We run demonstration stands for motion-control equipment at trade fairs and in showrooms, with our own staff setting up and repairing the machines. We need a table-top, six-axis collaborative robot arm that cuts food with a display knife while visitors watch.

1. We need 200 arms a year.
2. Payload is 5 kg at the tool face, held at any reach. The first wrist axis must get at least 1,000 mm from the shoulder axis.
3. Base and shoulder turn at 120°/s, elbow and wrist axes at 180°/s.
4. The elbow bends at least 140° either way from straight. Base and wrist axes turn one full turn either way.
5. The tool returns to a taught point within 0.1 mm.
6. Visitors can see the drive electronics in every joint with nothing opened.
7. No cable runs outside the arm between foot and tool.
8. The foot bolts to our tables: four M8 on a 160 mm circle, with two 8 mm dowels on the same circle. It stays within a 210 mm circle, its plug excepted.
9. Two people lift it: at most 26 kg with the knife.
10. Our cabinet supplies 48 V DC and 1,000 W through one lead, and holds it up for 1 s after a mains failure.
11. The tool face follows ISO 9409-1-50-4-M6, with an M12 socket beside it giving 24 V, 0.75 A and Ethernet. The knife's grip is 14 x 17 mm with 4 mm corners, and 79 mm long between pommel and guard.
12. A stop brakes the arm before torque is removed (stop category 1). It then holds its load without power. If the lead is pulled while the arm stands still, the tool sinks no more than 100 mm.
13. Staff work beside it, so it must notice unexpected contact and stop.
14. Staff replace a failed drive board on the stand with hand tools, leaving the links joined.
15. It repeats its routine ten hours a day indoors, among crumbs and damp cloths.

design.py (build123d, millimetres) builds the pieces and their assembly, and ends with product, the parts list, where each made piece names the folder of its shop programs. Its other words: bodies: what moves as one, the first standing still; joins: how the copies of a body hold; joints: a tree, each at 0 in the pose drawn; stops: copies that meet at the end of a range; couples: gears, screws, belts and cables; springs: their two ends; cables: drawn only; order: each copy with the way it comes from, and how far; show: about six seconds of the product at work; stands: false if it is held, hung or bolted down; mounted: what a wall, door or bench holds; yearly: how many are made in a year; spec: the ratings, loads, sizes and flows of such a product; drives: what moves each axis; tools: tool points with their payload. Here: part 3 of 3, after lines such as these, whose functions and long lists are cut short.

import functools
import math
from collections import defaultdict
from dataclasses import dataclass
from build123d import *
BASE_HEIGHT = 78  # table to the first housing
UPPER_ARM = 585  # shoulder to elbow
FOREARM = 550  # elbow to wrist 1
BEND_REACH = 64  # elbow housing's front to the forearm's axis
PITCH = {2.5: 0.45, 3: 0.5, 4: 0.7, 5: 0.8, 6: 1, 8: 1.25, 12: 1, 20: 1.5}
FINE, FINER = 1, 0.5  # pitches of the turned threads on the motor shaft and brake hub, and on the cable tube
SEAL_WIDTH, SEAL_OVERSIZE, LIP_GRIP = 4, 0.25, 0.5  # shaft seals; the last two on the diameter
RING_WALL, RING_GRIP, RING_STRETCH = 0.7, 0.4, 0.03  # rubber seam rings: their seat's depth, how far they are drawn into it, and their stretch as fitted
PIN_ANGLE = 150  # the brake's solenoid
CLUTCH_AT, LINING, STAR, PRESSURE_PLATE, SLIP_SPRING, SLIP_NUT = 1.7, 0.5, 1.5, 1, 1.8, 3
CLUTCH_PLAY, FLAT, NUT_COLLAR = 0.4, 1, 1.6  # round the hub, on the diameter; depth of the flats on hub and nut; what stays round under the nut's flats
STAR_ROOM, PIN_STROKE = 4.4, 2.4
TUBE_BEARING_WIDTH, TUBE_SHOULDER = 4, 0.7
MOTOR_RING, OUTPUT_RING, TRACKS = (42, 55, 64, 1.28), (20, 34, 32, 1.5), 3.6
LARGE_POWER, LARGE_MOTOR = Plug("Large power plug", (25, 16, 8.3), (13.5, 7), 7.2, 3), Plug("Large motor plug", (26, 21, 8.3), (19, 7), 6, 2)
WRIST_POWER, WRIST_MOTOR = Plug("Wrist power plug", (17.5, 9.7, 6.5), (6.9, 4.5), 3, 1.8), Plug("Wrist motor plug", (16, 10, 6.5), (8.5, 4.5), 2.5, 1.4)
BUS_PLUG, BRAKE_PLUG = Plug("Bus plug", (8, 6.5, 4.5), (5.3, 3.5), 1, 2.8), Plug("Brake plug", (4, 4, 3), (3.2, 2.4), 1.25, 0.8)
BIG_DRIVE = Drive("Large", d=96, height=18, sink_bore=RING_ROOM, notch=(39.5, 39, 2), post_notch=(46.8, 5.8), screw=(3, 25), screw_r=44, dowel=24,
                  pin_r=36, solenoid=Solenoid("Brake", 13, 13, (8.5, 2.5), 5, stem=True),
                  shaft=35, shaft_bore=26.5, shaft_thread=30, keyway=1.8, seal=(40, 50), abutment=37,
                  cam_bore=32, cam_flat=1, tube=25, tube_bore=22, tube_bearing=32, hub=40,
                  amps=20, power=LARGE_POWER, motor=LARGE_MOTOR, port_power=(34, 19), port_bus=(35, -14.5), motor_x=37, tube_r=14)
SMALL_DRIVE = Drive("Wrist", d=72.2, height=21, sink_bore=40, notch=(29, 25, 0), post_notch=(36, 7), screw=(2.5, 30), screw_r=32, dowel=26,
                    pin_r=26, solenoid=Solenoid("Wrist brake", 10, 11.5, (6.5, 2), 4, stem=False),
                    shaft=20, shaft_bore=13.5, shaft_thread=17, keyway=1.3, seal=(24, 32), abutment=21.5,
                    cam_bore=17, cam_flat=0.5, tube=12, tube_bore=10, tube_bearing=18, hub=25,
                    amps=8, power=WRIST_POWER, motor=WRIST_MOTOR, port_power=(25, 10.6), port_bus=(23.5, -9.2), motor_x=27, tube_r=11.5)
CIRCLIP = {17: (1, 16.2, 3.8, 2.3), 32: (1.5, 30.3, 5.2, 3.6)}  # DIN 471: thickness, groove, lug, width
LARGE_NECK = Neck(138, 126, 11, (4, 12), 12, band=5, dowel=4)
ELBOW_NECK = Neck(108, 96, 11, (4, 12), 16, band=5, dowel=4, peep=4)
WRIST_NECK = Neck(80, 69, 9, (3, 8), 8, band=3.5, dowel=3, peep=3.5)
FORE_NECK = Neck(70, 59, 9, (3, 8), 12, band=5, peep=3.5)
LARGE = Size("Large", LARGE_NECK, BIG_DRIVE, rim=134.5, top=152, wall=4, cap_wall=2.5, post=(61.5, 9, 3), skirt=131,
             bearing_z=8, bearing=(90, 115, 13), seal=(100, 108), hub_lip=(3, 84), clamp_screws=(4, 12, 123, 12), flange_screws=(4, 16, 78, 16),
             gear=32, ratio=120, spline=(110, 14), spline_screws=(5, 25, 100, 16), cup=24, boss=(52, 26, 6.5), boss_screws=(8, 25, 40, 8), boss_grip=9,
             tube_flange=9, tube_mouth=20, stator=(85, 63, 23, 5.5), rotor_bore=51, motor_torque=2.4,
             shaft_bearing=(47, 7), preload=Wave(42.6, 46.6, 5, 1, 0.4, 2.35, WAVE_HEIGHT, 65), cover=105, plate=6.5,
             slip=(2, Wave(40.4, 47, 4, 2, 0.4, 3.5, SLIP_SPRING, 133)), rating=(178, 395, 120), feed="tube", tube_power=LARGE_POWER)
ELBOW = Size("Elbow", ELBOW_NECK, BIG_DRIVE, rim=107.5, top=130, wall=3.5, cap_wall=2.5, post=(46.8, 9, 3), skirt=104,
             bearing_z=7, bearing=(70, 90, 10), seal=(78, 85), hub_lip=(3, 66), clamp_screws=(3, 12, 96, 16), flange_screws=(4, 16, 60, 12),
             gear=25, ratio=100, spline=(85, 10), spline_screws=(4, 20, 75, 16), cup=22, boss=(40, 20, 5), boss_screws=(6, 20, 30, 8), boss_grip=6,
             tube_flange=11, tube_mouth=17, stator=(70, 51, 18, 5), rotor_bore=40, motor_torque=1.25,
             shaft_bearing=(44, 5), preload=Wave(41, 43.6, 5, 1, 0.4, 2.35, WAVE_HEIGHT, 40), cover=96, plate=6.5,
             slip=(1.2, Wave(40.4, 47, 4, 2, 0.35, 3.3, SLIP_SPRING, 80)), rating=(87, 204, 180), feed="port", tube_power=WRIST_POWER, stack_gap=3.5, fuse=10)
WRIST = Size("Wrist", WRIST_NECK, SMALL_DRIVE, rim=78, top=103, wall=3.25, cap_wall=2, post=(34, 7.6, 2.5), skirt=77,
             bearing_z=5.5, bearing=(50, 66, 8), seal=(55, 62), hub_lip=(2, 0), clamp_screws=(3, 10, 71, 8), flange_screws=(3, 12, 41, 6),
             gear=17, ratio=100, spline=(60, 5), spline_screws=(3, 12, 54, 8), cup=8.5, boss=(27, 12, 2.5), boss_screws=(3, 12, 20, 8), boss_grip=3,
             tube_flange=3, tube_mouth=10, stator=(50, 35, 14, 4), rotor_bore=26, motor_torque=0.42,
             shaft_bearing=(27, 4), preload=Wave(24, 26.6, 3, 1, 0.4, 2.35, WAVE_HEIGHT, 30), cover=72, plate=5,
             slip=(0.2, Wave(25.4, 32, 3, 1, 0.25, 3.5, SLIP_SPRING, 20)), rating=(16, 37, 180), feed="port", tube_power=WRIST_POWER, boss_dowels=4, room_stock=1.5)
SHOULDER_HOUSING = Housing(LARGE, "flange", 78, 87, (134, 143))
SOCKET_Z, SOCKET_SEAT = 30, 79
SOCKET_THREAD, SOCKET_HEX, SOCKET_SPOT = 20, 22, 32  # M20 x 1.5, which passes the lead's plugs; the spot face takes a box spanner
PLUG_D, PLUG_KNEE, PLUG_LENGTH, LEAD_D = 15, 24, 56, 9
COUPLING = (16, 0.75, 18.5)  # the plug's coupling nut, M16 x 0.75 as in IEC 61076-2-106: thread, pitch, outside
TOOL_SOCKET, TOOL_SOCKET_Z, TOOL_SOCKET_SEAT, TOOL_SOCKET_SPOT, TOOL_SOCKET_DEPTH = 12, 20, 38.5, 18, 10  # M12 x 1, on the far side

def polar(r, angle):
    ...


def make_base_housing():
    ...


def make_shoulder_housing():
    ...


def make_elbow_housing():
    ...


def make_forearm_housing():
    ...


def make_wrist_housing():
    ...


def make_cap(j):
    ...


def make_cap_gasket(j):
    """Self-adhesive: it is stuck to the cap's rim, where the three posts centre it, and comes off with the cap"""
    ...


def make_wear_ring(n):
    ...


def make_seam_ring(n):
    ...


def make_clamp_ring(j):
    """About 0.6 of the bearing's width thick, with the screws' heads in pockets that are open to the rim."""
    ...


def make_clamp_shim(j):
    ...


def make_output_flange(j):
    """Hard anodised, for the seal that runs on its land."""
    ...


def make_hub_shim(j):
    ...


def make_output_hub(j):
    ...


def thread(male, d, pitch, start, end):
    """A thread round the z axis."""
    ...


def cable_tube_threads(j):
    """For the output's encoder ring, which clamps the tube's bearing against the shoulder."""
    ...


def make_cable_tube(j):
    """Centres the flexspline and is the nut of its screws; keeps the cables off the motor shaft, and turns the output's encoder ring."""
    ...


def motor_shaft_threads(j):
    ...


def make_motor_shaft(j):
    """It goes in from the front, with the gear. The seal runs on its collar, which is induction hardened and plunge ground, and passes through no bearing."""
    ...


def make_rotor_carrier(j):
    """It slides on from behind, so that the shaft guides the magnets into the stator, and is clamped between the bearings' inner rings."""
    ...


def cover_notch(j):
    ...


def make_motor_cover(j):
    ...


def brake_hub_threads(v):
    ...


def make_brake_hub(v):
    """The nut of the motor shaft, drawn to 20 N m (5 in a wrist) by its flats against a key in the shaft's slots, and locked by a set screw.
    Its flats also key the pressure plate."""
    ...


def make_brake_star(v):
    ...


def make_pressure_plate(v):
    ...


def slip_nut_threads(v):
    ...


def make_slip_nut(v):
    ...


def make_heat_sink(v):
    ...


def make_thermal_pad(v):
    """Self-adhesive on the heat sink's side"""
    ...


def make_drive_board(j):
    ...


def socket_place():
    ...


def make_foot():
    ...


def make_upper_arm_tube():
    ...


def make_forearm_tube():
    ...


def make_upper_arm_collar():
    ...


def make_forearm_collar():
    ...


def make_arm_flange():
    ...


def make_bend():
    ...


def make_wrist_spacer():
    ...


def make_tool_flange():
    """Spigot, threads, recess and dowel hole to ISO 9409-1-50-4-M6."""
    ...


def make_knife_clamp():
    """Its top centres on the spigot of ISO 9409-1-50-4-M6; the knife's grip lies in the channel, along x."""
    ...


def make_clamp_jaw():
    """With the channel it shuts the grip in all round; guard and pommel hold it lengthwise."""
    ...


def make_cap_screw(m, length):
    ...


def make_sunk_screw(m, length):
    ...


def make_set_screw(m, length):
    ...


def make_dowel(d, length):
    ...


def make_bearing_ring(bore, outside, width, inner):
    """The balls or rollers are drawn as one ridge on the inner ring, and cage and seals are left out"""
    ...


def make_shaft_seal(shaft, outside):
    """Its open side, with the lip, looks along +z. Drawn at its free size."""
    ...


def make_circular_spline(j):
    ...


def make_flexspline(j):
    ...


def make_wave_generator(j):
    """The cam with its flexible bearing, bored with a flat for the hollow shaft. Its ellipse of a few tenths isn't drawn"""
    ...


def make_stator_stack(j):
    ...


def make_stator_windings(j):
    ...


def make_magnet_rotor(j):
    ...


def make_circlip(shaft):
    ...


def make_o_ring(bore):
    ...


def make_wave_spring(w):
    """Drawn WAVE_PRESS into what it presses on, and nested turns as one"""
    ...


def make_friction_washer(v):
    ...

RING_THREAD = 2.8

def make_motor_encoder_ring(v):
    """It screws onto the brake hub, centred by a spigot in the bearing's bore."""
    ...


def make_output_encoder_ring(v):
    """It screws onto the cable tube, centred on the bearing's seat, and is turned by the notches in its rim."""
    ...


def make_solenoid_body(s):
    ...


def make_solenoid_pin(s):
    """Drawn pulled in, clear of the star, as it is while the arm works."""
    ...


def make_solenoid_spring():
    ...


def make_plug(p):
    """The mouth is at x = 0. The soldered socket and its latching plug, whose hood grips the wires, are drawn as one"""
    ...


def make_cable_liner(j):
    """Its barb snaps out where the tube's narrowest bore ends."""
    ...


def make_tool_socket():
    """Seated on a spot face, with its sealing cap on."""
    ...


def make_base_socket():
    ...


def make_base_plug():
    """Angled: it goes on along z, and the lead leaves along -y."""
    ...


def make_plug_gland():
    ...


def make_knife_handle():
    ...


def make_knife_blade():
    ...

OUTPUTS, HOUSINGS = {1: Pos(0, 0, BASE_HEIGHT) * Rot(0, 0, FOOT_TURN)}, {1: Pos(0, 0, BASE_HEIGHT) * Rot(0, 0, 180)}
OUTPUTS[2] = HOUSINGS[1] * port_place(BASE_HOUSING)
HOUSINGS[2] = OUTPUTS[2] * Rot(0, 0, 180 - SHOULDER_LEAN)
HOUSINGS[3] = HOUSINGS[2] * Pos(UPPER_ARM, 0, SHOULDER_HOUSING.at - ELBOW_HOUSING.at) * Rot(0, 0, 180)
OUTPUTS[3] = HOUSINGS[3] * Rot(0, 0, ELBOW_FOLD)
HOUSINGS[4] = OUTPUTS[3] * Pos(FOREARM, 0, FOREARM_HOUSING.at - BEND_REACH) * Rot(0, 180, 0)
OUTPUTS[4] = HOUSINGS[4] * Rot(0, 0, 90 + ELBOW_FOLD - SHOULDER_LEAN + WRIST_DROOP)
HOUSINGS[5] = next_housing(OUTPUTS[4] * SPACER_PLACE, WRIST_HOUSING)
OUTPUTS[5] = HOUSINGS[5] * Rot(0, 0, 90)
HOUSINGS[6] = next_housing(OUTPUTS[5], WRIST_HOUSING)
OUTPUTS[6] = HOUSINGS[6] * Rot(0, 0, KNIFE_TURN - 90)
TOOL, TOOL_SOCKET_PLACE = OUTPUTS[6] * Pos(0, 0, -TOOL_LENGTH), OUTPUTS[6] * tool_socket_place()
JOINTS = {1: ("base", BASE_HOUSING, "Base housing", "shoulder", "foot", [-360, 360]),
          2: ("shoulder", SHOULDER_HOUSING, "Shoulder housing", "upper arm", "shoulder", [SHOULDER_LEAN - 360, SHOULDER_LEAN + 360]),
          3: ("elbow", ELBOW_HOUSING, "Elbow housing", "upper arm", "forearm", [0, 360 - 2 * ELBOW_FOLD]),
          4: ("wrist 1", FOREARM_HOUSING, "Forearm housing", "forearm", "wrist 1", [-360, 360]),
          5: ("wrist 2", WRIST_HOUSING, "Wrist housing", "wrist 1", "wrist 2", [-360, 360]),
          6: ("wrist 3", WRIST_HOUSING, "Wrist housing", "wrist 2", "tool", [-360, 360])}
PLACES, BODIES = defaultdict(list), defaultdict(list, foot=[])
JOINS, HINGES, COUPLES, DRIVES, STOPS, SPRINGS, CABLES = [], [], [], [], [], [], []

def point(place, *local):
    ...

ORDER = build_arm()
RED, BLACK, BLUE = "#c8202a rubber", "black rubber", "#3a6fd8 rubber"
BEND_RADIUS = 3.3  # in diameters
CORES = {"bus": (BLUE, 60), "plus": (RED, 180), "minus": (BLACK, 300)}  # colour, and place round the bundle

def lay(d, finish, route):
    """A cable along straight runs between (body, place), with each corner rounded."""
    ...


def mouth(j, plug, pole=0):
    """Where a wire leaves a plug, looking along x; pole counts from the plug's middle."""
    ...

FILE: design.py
def core_mouth(j, side, core):
    return mouth(j, f"{side} bus") if core == "bus" else mouth(j, f"{side} power", 0.5 if core == "minus" else -0.5)


def riser(j, start, d, least=0):
    """Where a wire that leaves a plug turns down beside the drive and the motor."""
    ahead = start.x_axis.direction
    x = max(j.drive.notch[0] + 1.7 * d, cover_notch(j) + d / 2 + 1, start.position.X + (BEND_RADIUS * d + 0.1) * ahead.X, least)
    return start.position + ahead * (x - start.position.X) / ahead.X


def port_leg(k, core, d):
    """From a plug, down beside the motor, to where it turns into the port."""
    _, h, _, link, *_ = JOINTS[k]
    j, start = h.size, core_mouth(h.size, "port", core)
    corner = riser(j, start, d)
    return [(link, HOUSINGS[k] * Pos(*p)) for p in (start.position, corner, (corner.X, corner.Y, max(h.at, j.shelf_z + 3)))]


def tube_leg(k, core, toward):
    """From a plug through the hollow tube, in which the bundle twists until the bus cable lies toward the place given."""
    _, h, _, link, out, _ = JOINTS[k]
    j, start, aim = h.size, core_mouth(h.size, "tube", core).position, (HOUSINGS[k].inverse() * toward).position
    r, twist = j.drive.tube_bore / 5, (math.degrees(math.atan2(aim.Y, aim.X)) - CORES["bus"][1] + 180) % 360 - 180
    at = lambda turn, z: HOUSINGS[k] * Pos(*polar(r, CORES[core][1] + turn * twist), z)
    top, front = j.cover_z + 4, j.boss_z - j.hub_web - 4
    return [(link, HOUSINGS[k] * Pos(start)), (link, at(0, start.Z)), *[(link if f < 0.5 else out, at(f, top + f * (front - top))) for f in (0, 1 / 3, 2 / 3, 1)]]


def lay_harness():
    socket = OUTPUTS[1] * Pos(0, 0, -BASE_HEIGHT) * socket_place()
    for core, (colour, angle) in CORES.items():
        thick, thin = (BUS_PLUG.wire if core == "bus" else plug.wire for plug in (LARGE_POWER, WRIST_POWER))
        bus_side = lambda k: port_leg(k, "bus", BUS_PLUG.wire)[-1][1]
        x, y = polar(BIG_DRIVE.tube_bore / 5, angle - CORES["bus"][1] - 90)
        lay(thick, colour, [*tube_leg(1, core, OUTPUTS[1] * Pos(0, -1, 0)), ("foot", OUTPUTS[1] * Pos(x, y, SOCKET_Z - BASE_HEIGHT - x)), ("foot", socket * Pos(x, y, -12))])
        lay(thick, colour, tube_leg(2, core, bus_side(1)) + port_leg(1, core, thick)[::-1])
        slack = HOUSINGS[2] * Pos(UPPER_ARM / 2, 0, SHOULDER_HOUSING.at + {"bus": 14, "plus": -4, "minus": -14}[core])
        lay(thick, colour, [*port_leg(2, core, thick), ("upper arm", slack), *port_leg(3, core, thick)[::-1]])
        bend = [("forearm", OUTPUTS[3] * Pos(along + x, y, z + x)) for along, z in ((0, 30 - BEND_REACH), (30, -BEND_REACH), (FOREARM / 2, -BEND_REACH))]
        lay(thin, colour, [*tube_leg(3, core, OUTPUTS[3] * Pos(0, -1, 0)), *bend, *port_leg(4, core, thin)[::-1]])
        for k in (4, 5):
            lay(thin, colour, tube_leg(k, core, bus_side(k + 1)) + port_leg(k + 1, core, thin)[::-1])
        x, y = polar(SMALL_DRIVE.tube_bore / 5, angle - CORES["bus"][1])
        ends = [("tool", OUTPUTS[6] * Pos(x, along, -TOOL_SOCKET_Z - y)) for along in (y, TOOL_SOCKET_SEAT - TOOL_SOCKET_DEPTH)]
        lay(thin, colour, tube_leg(6, core, OUTPUTS[6] * Pos(1, 0, 0)) + ends)
    for k, (_, h, _, link, *_) in JOINTS.items():
        j, v = h.size, h.size.drive
        for pole, colour in zip((-1, 0, 1), (RED, "white rubber", BLACK)):  # the motor's phases
            start, z = mouth(j, "motor", pole), j.stack_end + (j.stator[3] + 1) / 2
            corner = riser(j, start, v.motor.wire, j.nose_r + BEND_RADIUS * v.motor.wire + 0.1)
            lay(v.motor.wire, colour, [(link, HOUSINGS[k] * Pos(*p)) for p in (start.position, corner, (corner.X, corner.Y, z), (j.nose_r, corner.Y, z))])
        for pole, colour in ((-0.5, RED), (0.5, BLACK)):  # the solenoid's leads
            start = mouth(j, "brake", pole).position
            x, y, _ = start - mouth(j, "brake").position + Vector(*polar(v.lead_r, PIN_ANGLE))
            lay(BRAKE_PLUG.wire, colour, [(link, HOUSINGS[k] * Pos(*p)) for p in (start, (x, y, start.Z), (x, y, j.cover_z + STAR_ROOM + v.solenoid.length))])
    gland = socket * Pos(0, 0, PLUG_KNEE) * Rot(90, 0, 0) * Pos(0, 0, PLUG_LENGTH)
    lay(LEAD_D, RED, [("foot", gland * Pos(*p)) for p in ((0, 0, 0), (0, 0, 15), (SOCKET_Z - LEAD_D, 25, 60), (SOCKET_Z - LEAD_D, 70, 110))])  # to the cabinet


lay_harness()

# ================================================================ the list of pieces
WHITE, HARD = "#d9dade paint", "dark grey anodised aluminium"


def made(name, material, finish, **more):
    return {name: {"folder": name.lower().replace(" ", "_"), "material": material, "finish": finish, **more}}


def bought(name, what, material, finish, grams, **more):
    return {name: {"bought": what, "material": material, "finish": finish, "grams": grams, **more}}


def bought_bearing(name, kind, bore, outside, width, grams):
    what = f"{kind} {bore} x {outside} x {width}"
    return bought(name + " outer ring", what, "bearing steel", "ground steel", round(0.45 * grams, 1)) | bought(name + " inner ring", what, "bearing steel", "ground steel", round(0.55 * grams, 1))


def bought_spring(name, w):
    what = f"{'nested ' * (w.turns > 1)}wave spring {w.outside} x {w.bore}, {w.turns} x {w.strip} thick, {w.waves} waves, {w.free} free, {w.newtons} N at {w.fitted}"
    return bought(name, what, "spring steel", "bright steel", round(w.turns * w.strip * (w.outside**2 - w.bore**2) / 160, 1), flexible=True)


def bought_seal(name, shaft, outside):
    return bought(name, f"rotary shaft seal {shaft} x {outside} x {SEAL_WIDTH}, type A, nbr", "rubber", "black rubber", round((outside**2 - shaft**2) / 230, 1))


def joint_pieces(j, gear, gear_grams, motor_grams, bearing_grams):
    reducer = f"strain wave reducer, {gear}, {j.ratio} to 1, circular spline slotted for its dowel, wave generator bored{' and flexspline reamed for dowels' * bool(j.boss_dowels)} to order"
    motor = f"frameless torque motor {j.stator[0]} x {j.stator[2]}, bore {j.rotor_bore}, {j.motor_torque} N m, 48 V"
    pieces = (made(f"{j.name} cap", "PC", "clear") | made(f"{j.name} cap gasket", "foam", "white foam") | made(f"{j.name} drive board", "FR4", "black")
              | made(f"{j.name} cable tube", "stainless steel 303", "stainless steel", threads=cable_tube_threads(j))
              | made(f"{j.name} motor shaft", "alloy steel 42CrMo4", "bright steel", threads=motor_shaft_threads(j))
              | bought_spring(f"{j.name} slip spring", j.slip[1]) | bought_spring(f"{j.name} preload spring", j.preload))
    for piece, material, finish in (("clamp ring", "aluminium 7075-T6", "aluminium"), ("output flange", "aluminium 6061-T6", HARD), ("output hub", "aluminium 7075-T6", "aluminium"),
                                    ("hub shim", "stainless steel 304", "stainless steel"), ("clamp shim", "stainless steel 304", "stainless steel"),
                                    ("motor cover", "aluminium 6061-T6", "aluminium"), ("rotor carrier", "aluminium 7075-T6", "aluminium")):
        pieces |= made(f"{j.name} {piece}", material, finish)
    for piece, grams in zip(("circular spline", "flexspline", "wave generator"), gear_grams):
        pieces |= bought(f"{j.name} {piece}", reducer, "alloy steel", "bright steel", grams)
    for piece, material, finish, grams in zip(("stator stack", "stator windings", "magnet rotor"), ("laminated silicon steel", "copper, potted", "steel ring with neodymium magnets"), ("steel", "copper", "nickel"), motor_grams):
        pieces |= bought(f"{j.name} {piece}", motor, material, finish, grams)
    return (pieces | bought_bearing(f"{j.name} output bearing", "crossed roller bearing", *j.bearing, bearing_grams[0]) | bought_seal(f"{j.name} output seal", *j.seal)
            | bought_bearing(f"{j.name} shaft bearing", "sealed thin section ball bearing C3", j.drive.shaft, *j.shaft_bearing, bearing_grams[1])
            | bought(f"{j.name} cable liner", f"flanged snap-in cable sleeve {j.tube_mouth} x {j.tube_mouth - 1}, length to order", "PTFE", "white plastic", round(j.tube_mouth * j.cover_z / 280, 1)))


def drive_pieces(v, bearing_grams, ring_grams, solenoid_grams, plug_grams, plug_amps):
    s, (thick, groove, *_), connector = v.solenoid, CIRCLIP[v.cam_bore], "keyed, latching wire-to-board connector with strain relief and through-hole legs"
    pieces = (made(f"{v.name} brake hub", "stainless steel 303", "stainless steel", threads=brake_hub_threads(v)) | made(f"{v.name} brake star", "alloy steel 18Ni300", "blackened steel")
              | made(f"{v.name} pressure plate", "stainless steel 304", "stainless steel") | made(f"{v.name} slip nut", "aluminium 7075-T6", "aluminium", threads=slip_nut_threads(v))
              | made(f"{v.name} heat sink", "aluminium 6061-T6", "#c8203c anodised aluminium") | made(f"{v.name} thermal pad", "silicone", "grey silicone")
              | bought_seal(f"{v.name} input seal", *v.seal)
              | bought(f"{v.name} friction washer", f"dry friction washer {v.hub + CLUTCH_PLAY} x {v.clutch} x {LINING}, friction 0.35", "phenolic laminate", "brown plastic", round(v.hub / 100, 1))
              | bought_bearing(f"{v.name} tube bearing", "sealed thin section ball bearing C3", v.tube, v.tube_bearing, TUBE_BEARING_WIDTH, bearing_grams)
              | bought(f"Circlip {v.cam_bore}", f"shaft circlip DIN 471 {v.cam_bore} x {thick}, groove {groove} x {thick + 0.1:g}", "spring steel", "blackened spring steel", round(v.cam_bore**1.5 * thick / 76, 1))
              | bought(v.power.name, f"{connector}, 2 poles, 60 V {plug_amps[0]} A", "PA6", "yellow plastic", plug_grams[0])
              | bought(v.motor.name, f"{connector}, 3 poles, 60 V {plug_amps[1]} A, {3 * v.amps} A for a second", "PA6", "black plastic", plug_grams[1]))
    threads = thread(False, v.hub, FINE, v.hub_end, v.hub_end - RING_THREAD), thread(False, v.tube, FINER, v.tube_end, v.tube_bearing_z + TUBE_BEARING_WIDTH + 1.5)
    for piece, (inside, outside, pairs, pole), grams, bore in zip(("motor", "output"), (MOTOR_RING, OUTPUT_RING), ring_grams, threads):
        pieces |= bought(f"{v.name} {piece} encoder ring", f"magnetic nonius encoder ring {inside} x {outside}, {pairs} pairs of {pole} mm poles, on a hub M{bore['d']} x {bore['pitch']} for a face spanner",
                         "stainless steel, with a magnetic track", "black", grams, threads=[bore])
    solenoid = f"tubular pull solenoid 24 V 2 W, {s.d} x {s.length}, with spring-extended locking pin {s.pin}{' and release knob' * s.stem}"
    return (pieces | bought(f"{s.name} solenoid", solenoid, "steel and copper", "zinc steel", solenoid_grams[0]) | bought(f"{s.name} pin", solenoid, "hardened steel", "bright steel", solenoid_grams[1])
            | bought(f"{s.name} spring", solenoid, "spring steel", "bright steel", 0.05, flexible=True))

def list_pieces():
    pieces = {}
    for name in ("Base housing", "Shoulder housing", "Elbow housing", "Forearm housing", "Wrist housing", "Bend"):
        pieces |= made(name, "aluminium A356", WHITE)
    for name in ("Foot", "Arm flange", "Upper arm tube", "Upper arm collar", "Forearm tube", "Forearm collar", "Wrist spacer", "Tool flange", "Knife clamp", "Clamp jaw"):
        pieces |= made(name, "aluminium 6061-T6", WHITE)
    for name, n in (("Large", LARGE_NECK), ("Elbow", ELBOW_NECK), ("Wrist", WRIST_NECK), ("Forearm", FORE_NECK)):
        free = round((n.d - 2 * RING_WALL) / (1 + RING_STRETCH))  # the rubber rings are drawn stretched
        pieces |= (made(f"{name} wear ring", "PTFE", "#d9dade plastic", flexible=True)
                   | bought(f"{name} seam ring", f"flat elastic ring, nbr, 1 thick, {n.band + 0.5:g} wide, free bore {free}{', notched' * bool(n.peep)}", "rubber", "black rubber", round(n.d * n.band / 240, 1)))
    pieces |= joint_pieces(LARGE, "high-torque cup component set 32, 178 N m", (445, 140, 305), (316, 145, 191), (350, 29))
    pieces |= joint_pieces(ELBOW, "high-torque cup component set 25, 87 N m", (185, 70, 145), (181, 84, 108), (170, 15))
    pieces |= joint_pieces(WRIST, "short cup component set 17, 16 N m", (50, 16, 32), (84, 28, 45), (84, 6))
    pieces |= made("Tool drive board", "FR4", "black")  # wrist 3's, with the tool's switched supply
    pieces |= drive_pieces(BIG_DRIVE, 7, (35, 14), (8, 2), (7, 10), (30, 30)) | drive_pieces(SMALL_DRIVE, 3, (35, 17), (4.5, 1), (1.5, 1.5), (13, 10))
    knife, plug = "dagger with flat-sided grip, blade 148", "screened hybrid circular connector M16, 2 x 25 A and 8 signals, 60 V"
    pieces |= (bought("Tool socket", "hybrid circular socket M12 for a tool, 2 x 12 A and 4 signals, 60 V, with sealing cap", "brass", "nickel", 10,
                      threads=[thread(True, TOOL_SOCKET, PITCH[TOOL_SOCKET], 0, -TOOL_SOCKET_DEPTH)])
               | bought("Bus plug", "keyed, latching wire-to-board connector for screened pairs, with strain relief and through-hole legs, 2 x 4 poles, 1 mm pitch, 1 A", "PA6", "white plastic", 0.4)
               | bought("Brake plug", "keyed wire-to-board connector, 2 poles, 1.25 mm pitch, 1 A", "PA6", "white plastic", 0.1)
               | bought("Knife handle", knife, "PP", "black plastic", 45) | bought("Knife blade", knife, "stainless steel 420", "satin stainless steel", 42)
               | bought("Base socket", plug, "brass", "nickel", 26,
                        threads=[thread(True, SOCKET_THREAD, PITCH[SOCKET_THREAD], 0, -12), thread(True, *COUPLING[:2], 4, 12)])
               | bought("Base plug", plug, "PA6", "black plastic", 20, threads=[thread(False, *COUPLING[:2], 4, 12)]) | bought("Plug gland", plug, "brass", "nickel", 12))
    standards = {"Cap screw": "ISO4762", "Black cap screw": "ISO4762", "Countersunk screw": "ISO10642", "Set screw": "ISO4026", "Dowel": "ISO2338"}
    for name in PLACES:
        kind, _, size = name.rpartition(" ")
        if kind in standards:
            pieces[name] = {"bought": f"{standards[kind]} {size}", "finish": "blackened steel" if kind.startswith("Black") else "zinc steel"}
        if kind == "O-ring":
            pieces[name] = {"bought": f"ORING {size}", "finish": "black rubber"}
    return pieces


def copies(name, piece):
    return [place * piece for place in PLACES[name]]


if __name__ == "__main__":
    assembly = Compound(children=[
        *copies("Base housing", make_base_housing()),  # Base housing
        *copies("Shoulder housing", make_shoulder_housing()),  # Shoulder housing
        *copies("Elbow housing", make_elbow_housing()),  # Elbow housing
        *copies("Forearm housing", make_forearm_housing()),  # Forearm housing
        *copies("Wrist housing", make_wrist_housing()),  # Wrist housing
        *copies("Bend", make_bend()),  # Bend
        *copies("Foot", make_foot()),  # Foot
        *copies("Arm flange", make_arm_flange()),  # Arm flange
        *copies("Upper arm tube", make_upper_arm_tube()),  # Upper arm tube
        *copies("Upper arm collar", make_upper_arm_collar()),  # Upper arm collar
        *copies("Forearm tube", make_forearm_tube()),  # Forearm tube
        *copies("Forearm collar", make_forearm_collar()),  # Forearm collar
        *copies("Wrist spacer", make_wrist_spacer()),  # Wrist spacer
        *copies("Tool flange", make_tool_flange()),  # Tool flange
        *copies("Knife clamp", make_knife_clamp()),  # Knife clamp
        *copies("Clamp jaw", make_clamp_jaw()),  # Clamp jaw
        *copies("Large wear ring", make_wear_ring(LARGE_NECK)),  # Large wear ring
        *copies("Large seam ring", make_seam_ring(LARGE_NECK)),  # Large seam ring
        *copies("Elbow wear ring", make_wear_ring(ELBOW_NECK)),  # Elbow wear ring
        *copies("Elbow seam ring", make_seam_ring(ELBOW_NECK)),  # Elbow seam ring
        *copies("Wrist wear ring", make_wear_ring(WRIST_NECK)),  # Wrist wear ring
        *copies("Wrist seam ring", make_seam_ring(WRIST_NECK)),  # Wrist seam ring
        *copies("Forearm wear ring", make_wear_ring(FORE_NECK)),  # Forearm wear ring
        *copies("Forearm seam ring", make_seam_ring(FORE_NECK)),  # Forearm seam ring
        *copies("Large cap", make_cap(LARGE)),  # Large cap
        *copies("Large cap gasket", make_cap_gasket(LARGE)),  # Large cap gasket
        *copies("Large slip spring", make_wave_spring(LARGE.slip[1])),  # Large slip spring
        *copies("Large preload spring", make_wave_spring(LARGE.preload)),  # Large preload spring
        *copies("Large shaft bearing outer ring", make_bearing_ring(LARGE.drive.shaft, *LARGE.shaft_bearing, False)),  # Large shaft bearing outer ring
        *copies("Large shaft bearing inner ring", make_bearing_ring(LARGE.drive.shaft, *LARGE.shaft_bearing, True)),  # Large shaft bearing inner ring
        *copies("Large clamp ring", make_clamp_ring(LARGE)),  # Large clamp ring
        *copies("Large clamp shim", make_clamp_shim(LARGE)),  # Large clamp shim
        *copies("Large output flange", make_output_flange(LARGE)),  # Large output flange
        *copies("Large output hub", make_output_hub(LARGE)),  # Large output hub
        *copies("Large hub shim", make_hub_shim(LARGE)),  # Large hub shim
        *copies("Large motor cover", make_motor_cover(LARGE)),  # Large motor cover
        *copies("Large cable tube", make_cable_tube(LARGE)),  # Large cable tube
        *copies("Large motor shaft", make_motor_shaft(LARGE)),  # Large motor shaft
        *copies("Large rotor carrier", make_rotor_carrier(LARGE)),  # Large rotor carrier
        *copies("Large drive board", make_drive_board(LARGE)),  # Large drive board
        *copies("Large circular spline", make_circular_spline(LARGE)),  # Large circular spline
        *copies("Large flexspline", make_flexspline(LARGE)),  # Large flexspline
        *copies("Large wave generator", make_wave_generator(LARGE)),  # Large wave generator
        *copies("Large stator stack", make_stator_stack(LARGE)),  # Large stator stack
        *copies("Large stator windings", make_stator_windings(LARGE)),  # Large stator windings
        *copies("Large magnet rotor", make_magnet_rotor(LARGE)),  # Large magnet rotor
        *copies("Large output bearing outer ring", make_bearing_ring(*LARGE.bearing, False)),  # Large output bearing outer ring
        *copies("Large output bearing inner ring", make_bearing_ring(*LARGE.bearing, True)),  # Large output bearing inner ring
        *copies("Large cable liner", make_cable_liner(LARGE)),  # Large cable liner
        *copies("Large output seal", make_shaft_seal(*LARGE.seal)),  # Large output seal
        *copies("Elbow cap", make_cap(ELBOW)),  # Elbow cap
        *copies("Elbow cap gasket", make_cap_gasket(ELBOW)),  # Elbow cap gasket
        *copies("Elbow slip spring", make_wave_spring(ELBOW.slip[1])),  # Elbow slip spring
        *copies("Elbow preload spring", make_wave_spring(ELBOW.preload)),  # Elbow preload spring
        *copies("Elbow shaft bearing outer ring", make_bearing_ring(ELBOW.drive.shaft, *ELBOW.shaft_bearing, False)),  # Elbow shaft bearing outer ring
        *copies("Elbow shaft bearing inner ring", make_bearing_ring(ELBOW.drive.shaft, *ELBOW.shaft_bearing, True)),  # Elbow shaft bearing inner ring
        *copies("Elbow clamp ring", make_clamp_ring(ELBOW)),  # Elbow clamp ring
        *copies("Elbow clamp shim", make_clamp_shim(ELBOW)),  # Elbow clamp shim
        *copies("Elbow output flange", make_output_flange(ELBOW)),  # Elbow output flange
        *copies("Elbow output hub", make_output_hub(ELBOW)),  # Elbow output hub
        *copies("Elbow hub shim", make_hub_shim(ELBOW)),  # Elbow hub shim
        *copies("Elbow motor cover", make_motor_cover(ELBOW)),  # Elbow motor cover
        *copies("Elbow cable tube", make_cable_tube(ELBOW)),  # Elbow cable tube
        *copies("Elbow motor shaft", make_motor_shaft(ELBOW)),  # Elbow motor shaft
        *copies("Elbow rotor carrier", make_rotor_carrier(ELBOW)),  # Elbow rotor carrier
        *copies("Elbow drive board", make_drive_board(ELBOW)),  # Elbow drive board
        *copies("Elbow circular spline", make_circular_spline(ELBOW)),  # Elbow circular spline
        *copies("Elbow flexspline", make_flexspline(ELBOW)),  # Elbow flexspline
        *copies("Elbow wave generator", make_wave_generator(ELBOW)),  # Elbow wave generator
        *copies("Elbow stator stack", make_stator_stack(ELBOW)),  # Elbow stator stack
        *copies("Elbow stator windings", make_stator_windings(ELBOW)),  # Elbow stator windings
        *copies("Elbow magnet rotor", make_magnet_rotor(ELBOW)),  # Elbow magnet rotor
        *copies("Elbow output bearing outer ring", make_bearing_ring(*ELBOW.bearing, False)),  # Elbow output bearing outer ring
        *copies("Elbow output bearing inner ring", make_bearing_ring(*ELBOW.bearing, True)),  # Elbow output bearing inner ring
        *copies("Elbow cable liner", make_cable_liner(ELBOW)),  # Elbow cable liner
        *copies("Elbow output seal", make_shaft_seal(*ELBOW.seal)),  # Elbow output seal
        *copies("Wrist cap", make_cap(WRIST)),  # Wrist cap
        *copies("Wrist cap gasket", make_cap_gasket(WRIST)),  # Wrist cap gasket
        *copies("Wrist slip spring", make_wave_spring(WRIST.slip[1])),  # Wrist slip spring
        *copies("Wrist preload spring", make_wave_spring(WRIST.preload)),  # Wrist preload spring
        *copies("Wrist shaft bearing outer ring", make_bearing_ring(WRIST.drive.shaft, *WRIST.shaft_bearing, False)),  # Wrist shaft bearing outer ring
        *copies("Wrist shaft bearing inner ring", make_bearing_ring(WRIST.drive.shaft, *WRIST.shaft_bearing, True)),  # Wrist shaft bearing inner ring
        *copies("Wrist clamp ring", make_clamp_ring(WRIST)),  # Wrist clamp ring
        *copies("Wrist clamp shim", make_clamp_shim(WRIST)),  # Wrist clamp shim
        *copies("Wrist output flange", make_output_flange(WRIST)),  # Wrist output flange
        *copies("Wrist output hub", make_output_hub(WRIST)),  # Wrist output hub
        *copies("Wrist hub shim", make_hub_shim(WRIST)),  # Wrist hub shim
        *copies("Wrist motor cover", make_motor_cover(WRIST)),  # Wrist motor cover
        *copies("Wrist cable tube", make_cable_tube(WRIST)),  # Wrist cable tube
        *copies("Wrist motor shaft", make_motor_shaft(WRIST)),  # Wrist motor shaft
        *copies("Wrist rotor carrier", make_rotor_carrier(WRIST)),  # Wrist rotor carrier
        *copies("Wrist drive board", make_drive_board(WRIST)),  # Wrist drive board
        *copies("Tool drive board", make_drive_board(WRIST)),  # Tool drive board
        *copies("Wrist circular spline", make_circular_spline(WRIST)),  # Wrist circular spline
        *copies("Wrist flexspline", make_flexspline(WRIST)),  # Wrist flexspline
        *copies("Wrist wave generator", make_wave_generator(WRIST)),  # Wrist wave generator
        *copies("Wrist stator stack", make_stator_stack(WRIST)),  # Wrist stator stack
        *copies("Wrist stator windings", make_stator_windings(WRIST)),  # Wrist stator windings
        *copies("Wrist magnet rotor", make_magnet_rotor(WRIST)),  # Wrist magnet rotor
        *copies("Wrist output bearing outer ring", make_bearing_ring(*WRIST.bearing, False)),  # Wrist output bearing outer ring
        *copies("Wrist output bearing inner ring", make_bearing_ring(*WRIST.bearing, True)),  # Wrist output bearing inner ring
        *copies("Wrist cable liner", make_cable_liner(WRIST)),  # Wrist cable liner
        *copies("Wrist output seal", make_shaft_seal(*WRIST.seal)),  # Wrist output seal
        *copies("Large brake hub", make_brake_hub(BIG_DRIVE)),  # Large brake hub
        *copies("Large brake star", make_brake_star(BIG_DRIVE)),  # Large brake star
        *copies("Large friction washer", make_friction_washer(BIG_DRIVE)),  # Large friction washer
        *copies("Large pressure plate", make_pressure_plate(BIG_DRIVE)),  # Large pressure plate
        *copies("Large slip nut", make_slip_nut(BIG_DRIVE)),  # Large slip nut
        *copies("Large heat sink", make_heat_sink(BIG_DRIVE)),  # Large heat sink
        *copies("Large thermal pad", make_thermal_pad(BIG_DRIVE)),  # Large thermal pad
        *copies("Large tube bearing outer ring", make_bearing_ring(BIG_DRIVE.tube, BIG_DRIVE.tube_bearing, TUBE_BEARING_WIDTH, False)),  # Large tube bearing outer ring
        *copies("Large tube bearing inner ring", make_bearing_ring(BIG_DRIVE.tube, BIG_DRIVE.tube_bearing, TUBE_BEARING_WIDTH, True)),  # Large tube bearing inner ring
        *copies("Large input seal", make_shaft_seal(*BIG_DRIVE.seal)),  # Large input seal
        *copies("Large power plug", make_plug(LARGE_POWER)),  # Large power plug
        *copies("Large motor plug", make_plug(LARGE_MOTOR)),  # Large motor plug
        *copies("Large motor encoder ring", make_motor_encoder_ring(BIG_DRIVE)),  # Large motor encoder ring
        *copies("Large output encoder ring", make_output_encoder_ring(BIG_DRIVE)),  # Large output encoder ring
        *copies("Brake solenoid", make_solenoid_body(BIG_DRIVE.solenoid)),  # Brake solenoid
        *copies("Brake pin", make_solenoid_pin(BIG_DRIVE.solenoid)),  # Brake pin
        *copies("Brake spring", make_solenoid_spring()),  # Brake spring
        *copies("Circlip 32", make_circlip(32)),  # Circlip 32
        *copies("Wrist brake hub", make_brake_hub(SMALL_DRIVE)),  # Wrist brake hub
        *copies("Wrist brake star", make_brake_star(SMALL_DRIVE)),  # Wrist brake star
        *copies("Wrist friction washer", make_friction_washer(SMALL_DRIVE)),  # Wrist friction washer
        *copies("Wrist pressure plate", make_pressure_plate(SMALL_DRIVE)),  # Wrist pressure plate
        *copies("Wrist slip nut", make_slip_nut(SMALL_DRIVE)),  # Wrist slip nut
        *copies("Wrist heat sink", make_heat_sink(SMALL_DRIVE)),  # Wrist heat sink
        *copies("Wrist thermal pad", make_thermal_pad(SMALL_DRIVE)),  # Wrist thermal pad
        *copies("Wrist tube bearing outer ring", make_bearing_ring(SMALL_DRIVE.tube, SMALL_DRIVE.tube_bearing, TUBE_BEARING_WIDTH, False)),  # Wrist tube bearing outer ring
        *copies("Wrist tube bearing inner ring", make_bearing_ring(SMALL_DRIVE.tube, SMALL_DRIVE.tube_bearing, TUBE_BEARING_WIDTH, True)),  # Wrist tube bearing inner ring
        *copies("Wrist input seal", make_shaft_seal(*SMALL_DRIVE.seal)),  # Wrist input seal
        *copies("Wrist power plug", make_plug(WRIST_POWER)),  # Wrist power plug
        *copies("Wrist motor plug", make_plug(WRIST_MOTOR)),  # Wrist motor plug
        *copies("Wrist motor encoder ring", make_motor_encoder_ring(SMALL_DRIVE)),  # Wrist motor encoder ring
        *copies("Wrist output encoder ring", make_output_encoder_ring(SMALL_DRIVE)),  # Wrist output encoder ring
        *copies("Wrist brake solenoid", make_solenoid_body(SMALL_DRIVE.solenoid)),  # Wrist brake solenoid
        *copies("Wrist brake pin", make_solenoid_pin(SMALL_DRIVE.solenoid)),  # Wrist brake pin
        *copies("Wrist brake spring", make_solenoid_spring()),  # Wrist brake spring
        *copies("Circlip 17", make_circlip(17)),  # Circlip 17
        *copies("Bus plug", make_plug(BUS_PLUG)),  # Bus plug
        *copies("Brake plug", make_plug(BRAKE_PLUG)),  # Brake plug
        *copies("Knife handle", make_knife_handle()),  # Knife handle
        *copies("Knife blade", make_knife_blade()),  # Knife blade
        *copies("Tool socket", make_tool_socket()),  # Tool socket
        *copies("Base socket", make_base_socket()),  # Base socket
        *copies("Base plug", make_base_plug()),  # Base plug
        *copies("Plug gland", make_plug_gland()),  # Plug gland
        *copies("Cap screw M3x10", make_cap_screw(3, 10)),  # Cap screw M3x10
        *copies("Cap screw M5x25", make_cap_screw(5, 25)),  # Cap screw M5x25
        *copies("Cap screw M4x12", make_cap_screw(4, 12)),  # Cap screw M4x12
        *copies("Cap screw M4x20", make_cap_screw(4, 20)),  # Cap screw M4x20
        *copies("Cap screw M8x25", make_cap_screw(8, 25)),  # Cap screw M8x25
        *copies("Dowel 4x8", make_dowel(4, 8)),  # Dowel 4x8
        *copies("Cap screw M4x16", make_cap_screw(4, 16)),  # Cap screw M4x16
        *copies("Cap screw M3x25", make_cap_screw(3, 25)),  # Cap screw M3x25
        *copies("Countersunk screw M4x12", make_sunk_screw(4, 12)),  # Countersunk screw M4x12
        *copies("Cap screw M5x12", make_cap_screw(5, 12)),  # Cap screw M5x12
        *copies("Cap screw M6x20", make_cap_screw(6, 20)),  # Cap screw M6x20
        *copies("Cap screw M2.5x8", make_cap_screw(2.5, 8)),  # Cap screw M2.5x8
        *copies("Countersunk screw M4x10", make_sunk_screw(4, 10)),  # Countersunk screw M4x10
        *copies("Countersunk screw M3x8", make_sunk_screw(3, 8)),  # Countersunk screw M3x8
        *copies("Cap screw M3x12", make_cap_screw(3, 12)),  # Cap screw M3x12
        *copies("Dowel 2.5x8", make_dowel(2.5, 8)),  # Dowel 2.5x8
        *copies("Dowel 3x8", make_dowel(3, 8)),  # Dowel 3x8
        *copies("Dowel 3x4", make_dowel(3, 4)),  # Dowel 3x4
        *copies("Dowel 3x5", make_dowel(3, 5)),  # Dowel 3x5
        *copies("Dowel 3x24", make_dowel(3, 24)),  # Dowel 3x24
        *copies("Dowel 3x26", make_dowel(3, 26)),  # Dowel 3x26
        *copies("Cap screw M2.5x30", make_cap_screw(2.5, 30)),  # Cap screw M2.5x30
        *copies("Cap screw M2.5x12", make_cap_screw(2.5, 12)),  # Cap screw M2.5x12
        *copies("O-ring 3x1", make_o_ring(3)),  # O-ring 3x1
        *copies("O-ring 3.5x1", make_o_ring(3.5)),  # O-ring 3.5x1
        *copies("Cap screw M3x8", make_cap_screw(3, 8)),  # Cap screw M3x8
        *copies("Dowel 6x12", make_dowel(6, 12)),  # Dowel 6x12
        *copies("Black cap screw M6x35", make_cap_screw(6, 35)),  # Black cap screw M6x35
        *copies("Set screw M3x3", make_set_screw(3, 3)),  # Set screw M3x3
    ])

product = {
    "name": "Six-axis collaborative arm with clear joint caps",
    "yearly": 200,
    "pieces": list_pieces(),
    "bodies": dict(BODIES),
    "joins": JOINS,
    # The six axes have no stops: the controller keeps them within their ranges, and keeps the links and the knife clear of each other.
    "joints": HINGES,
    "couples": COUPLES,
    "drives": DRIVES,
    "stops": STOPS,
    "springs": SPRINGS,
    "tools": [{"on": "Tool flange-1", "at": point(TOOL), "payload_kg": 5}],
    # Supply: 48 V DC, 1000 W, isolated, from the cabinet, which cuts it off above 21 A and has the mains fuse and the braking resistor.
    #   The red lead brings it to the base socket, whose shell earths the foot to the lead's screen. It runs on from drive to drive
    #   on a red and a black wire, 2.5 mm2 as far as the elbow. There a 10 A fuse on the board guards the 1.3 mm2 wires and 13 A plugs beyond.
    #   Each board makes 12 V, 0.5 A for its gate drivers, and from that 3.3 V, 0.4 A for its logic and 5 V, 0.1 A for its encoder chips.
    # Bus: the blue lead takes real-time Ethernet (100BASE-TX) and the two 48 V torque-off channels from drive to drive, pin to pin from an OUT to an IN:
    #   base and shoulder have their IN at the tube, elbow and wrists at the port. It has two twisted 100 ohm pairs, each 1.3 across in its own
    #   spiral screen and FEP sheath, and two single cores for the two channels, which return by the supply's minus, all in a loose braided sleeve. The screens are
    #   grounded at both plugs. Like the power wires it is fine-stranded and laid slack: in a turn they wind round each other in the liner.
    #   On the boards the pairs run on as coupled 100 ohm tracks beside the ground plane.
    # Tool: wrist 3's board feeds the socket in the tool flange from a converter of its own, with 24 V and 0.75 A. It limits its current, pauses at a short and reports it,
    #   while the drives run on. The controller switches it, and it goes off with the torque-off channels. The socket's four signals are the Ethernet's.
    # Motors: each on its own board's bridge by three wires; base, shoulder and elbow 20 A (60 A peak), wrists 8 A (24 A peak).
    # Brakes: each solenoid on its board's brake switch, 48 V chopped to 24 V, 0.1 A, by two wires. Without current the spring sets the pin.
    # Encoders: the motor's ring and the output's ring are read by two chips under each board, and need no cable. Each chip has its own processor;
    #   the second also reads the phase currents, watches speed, position and force against the first, and can cut the gate drivers by itself.
    # Stop button: at the cabinet, on a two-channel safety relay with a delayed output (stop category 1). The drives first brake the arm to rest, within 0.5 s.
    #   With its torque still on, each then drops its own pin and turns its motor, under a low force limit, until a spoke lies on the pin on the side
    #   that gravity loads. It knows where the spokes are from the last release, and ends its braking just short of one. After 1 s the relay opens both
    #   torque-off channels, which cuts the gate drivers and the brake switch on every board; the arm already rests on its pins and does not fall.
    #   Switching off goes the same way, and so does a mains failure: a buffer in the cabinet holds the 48 V and the relay up for that second.
    #   The relay sends a 0.5 ms test pulse down each channel in turn. On every board each processor reads one channel back, so a channel that touches
    #   the other or the supply misses its pulse or shows the other's, and stops the arm. There is no fan.
    "cables": CABLES,
    "order": ORDER,
    "show": [{"move": {"base": 35, "shoulder": -15, "elbow": 50, "wrist 1": 35}, "seconds": 1.2},
             {"move": {"base": 35, "shoulder": -33, "elbow": 55, "wrist 1": 22, "wrist 3": 40}, "seconds": 0.7},
             {"move": {"base": 28, "shoulder": -22, "elbow": 55, "wrist 1": 33, "wrist 2": -15, "wrist 3": 40}, "seconds": 0.6},
             {"move": {"base": 28, "shoulder": -33, "elbow": 55, "wrist 1": 22, "wrist 2": 0, "wrist 3": 40}, "seconds": 0.6},
             {"move": {"base": -40, "shoulder": 0, "elbow": 165, "wrist 1": 100, "wrist 2": 70, "wrist 3": 180}, "seconds": 1.6},
             {"move": {"base": 0, "shoulder": 0, "elbow": 0, "wrist 1": 0, "wrist 2": 0, "wrist 3": 0}, "seconds": 1.6}],
    "stands": False,
    "mounted": ["Foot-1"],
    "spec": {"grams": 23200, "volts": 48, "watts": 1000, "mates": [["Tool flange-1", "PCD 50"], ["Foot-1", "PCD 160"]]},
}
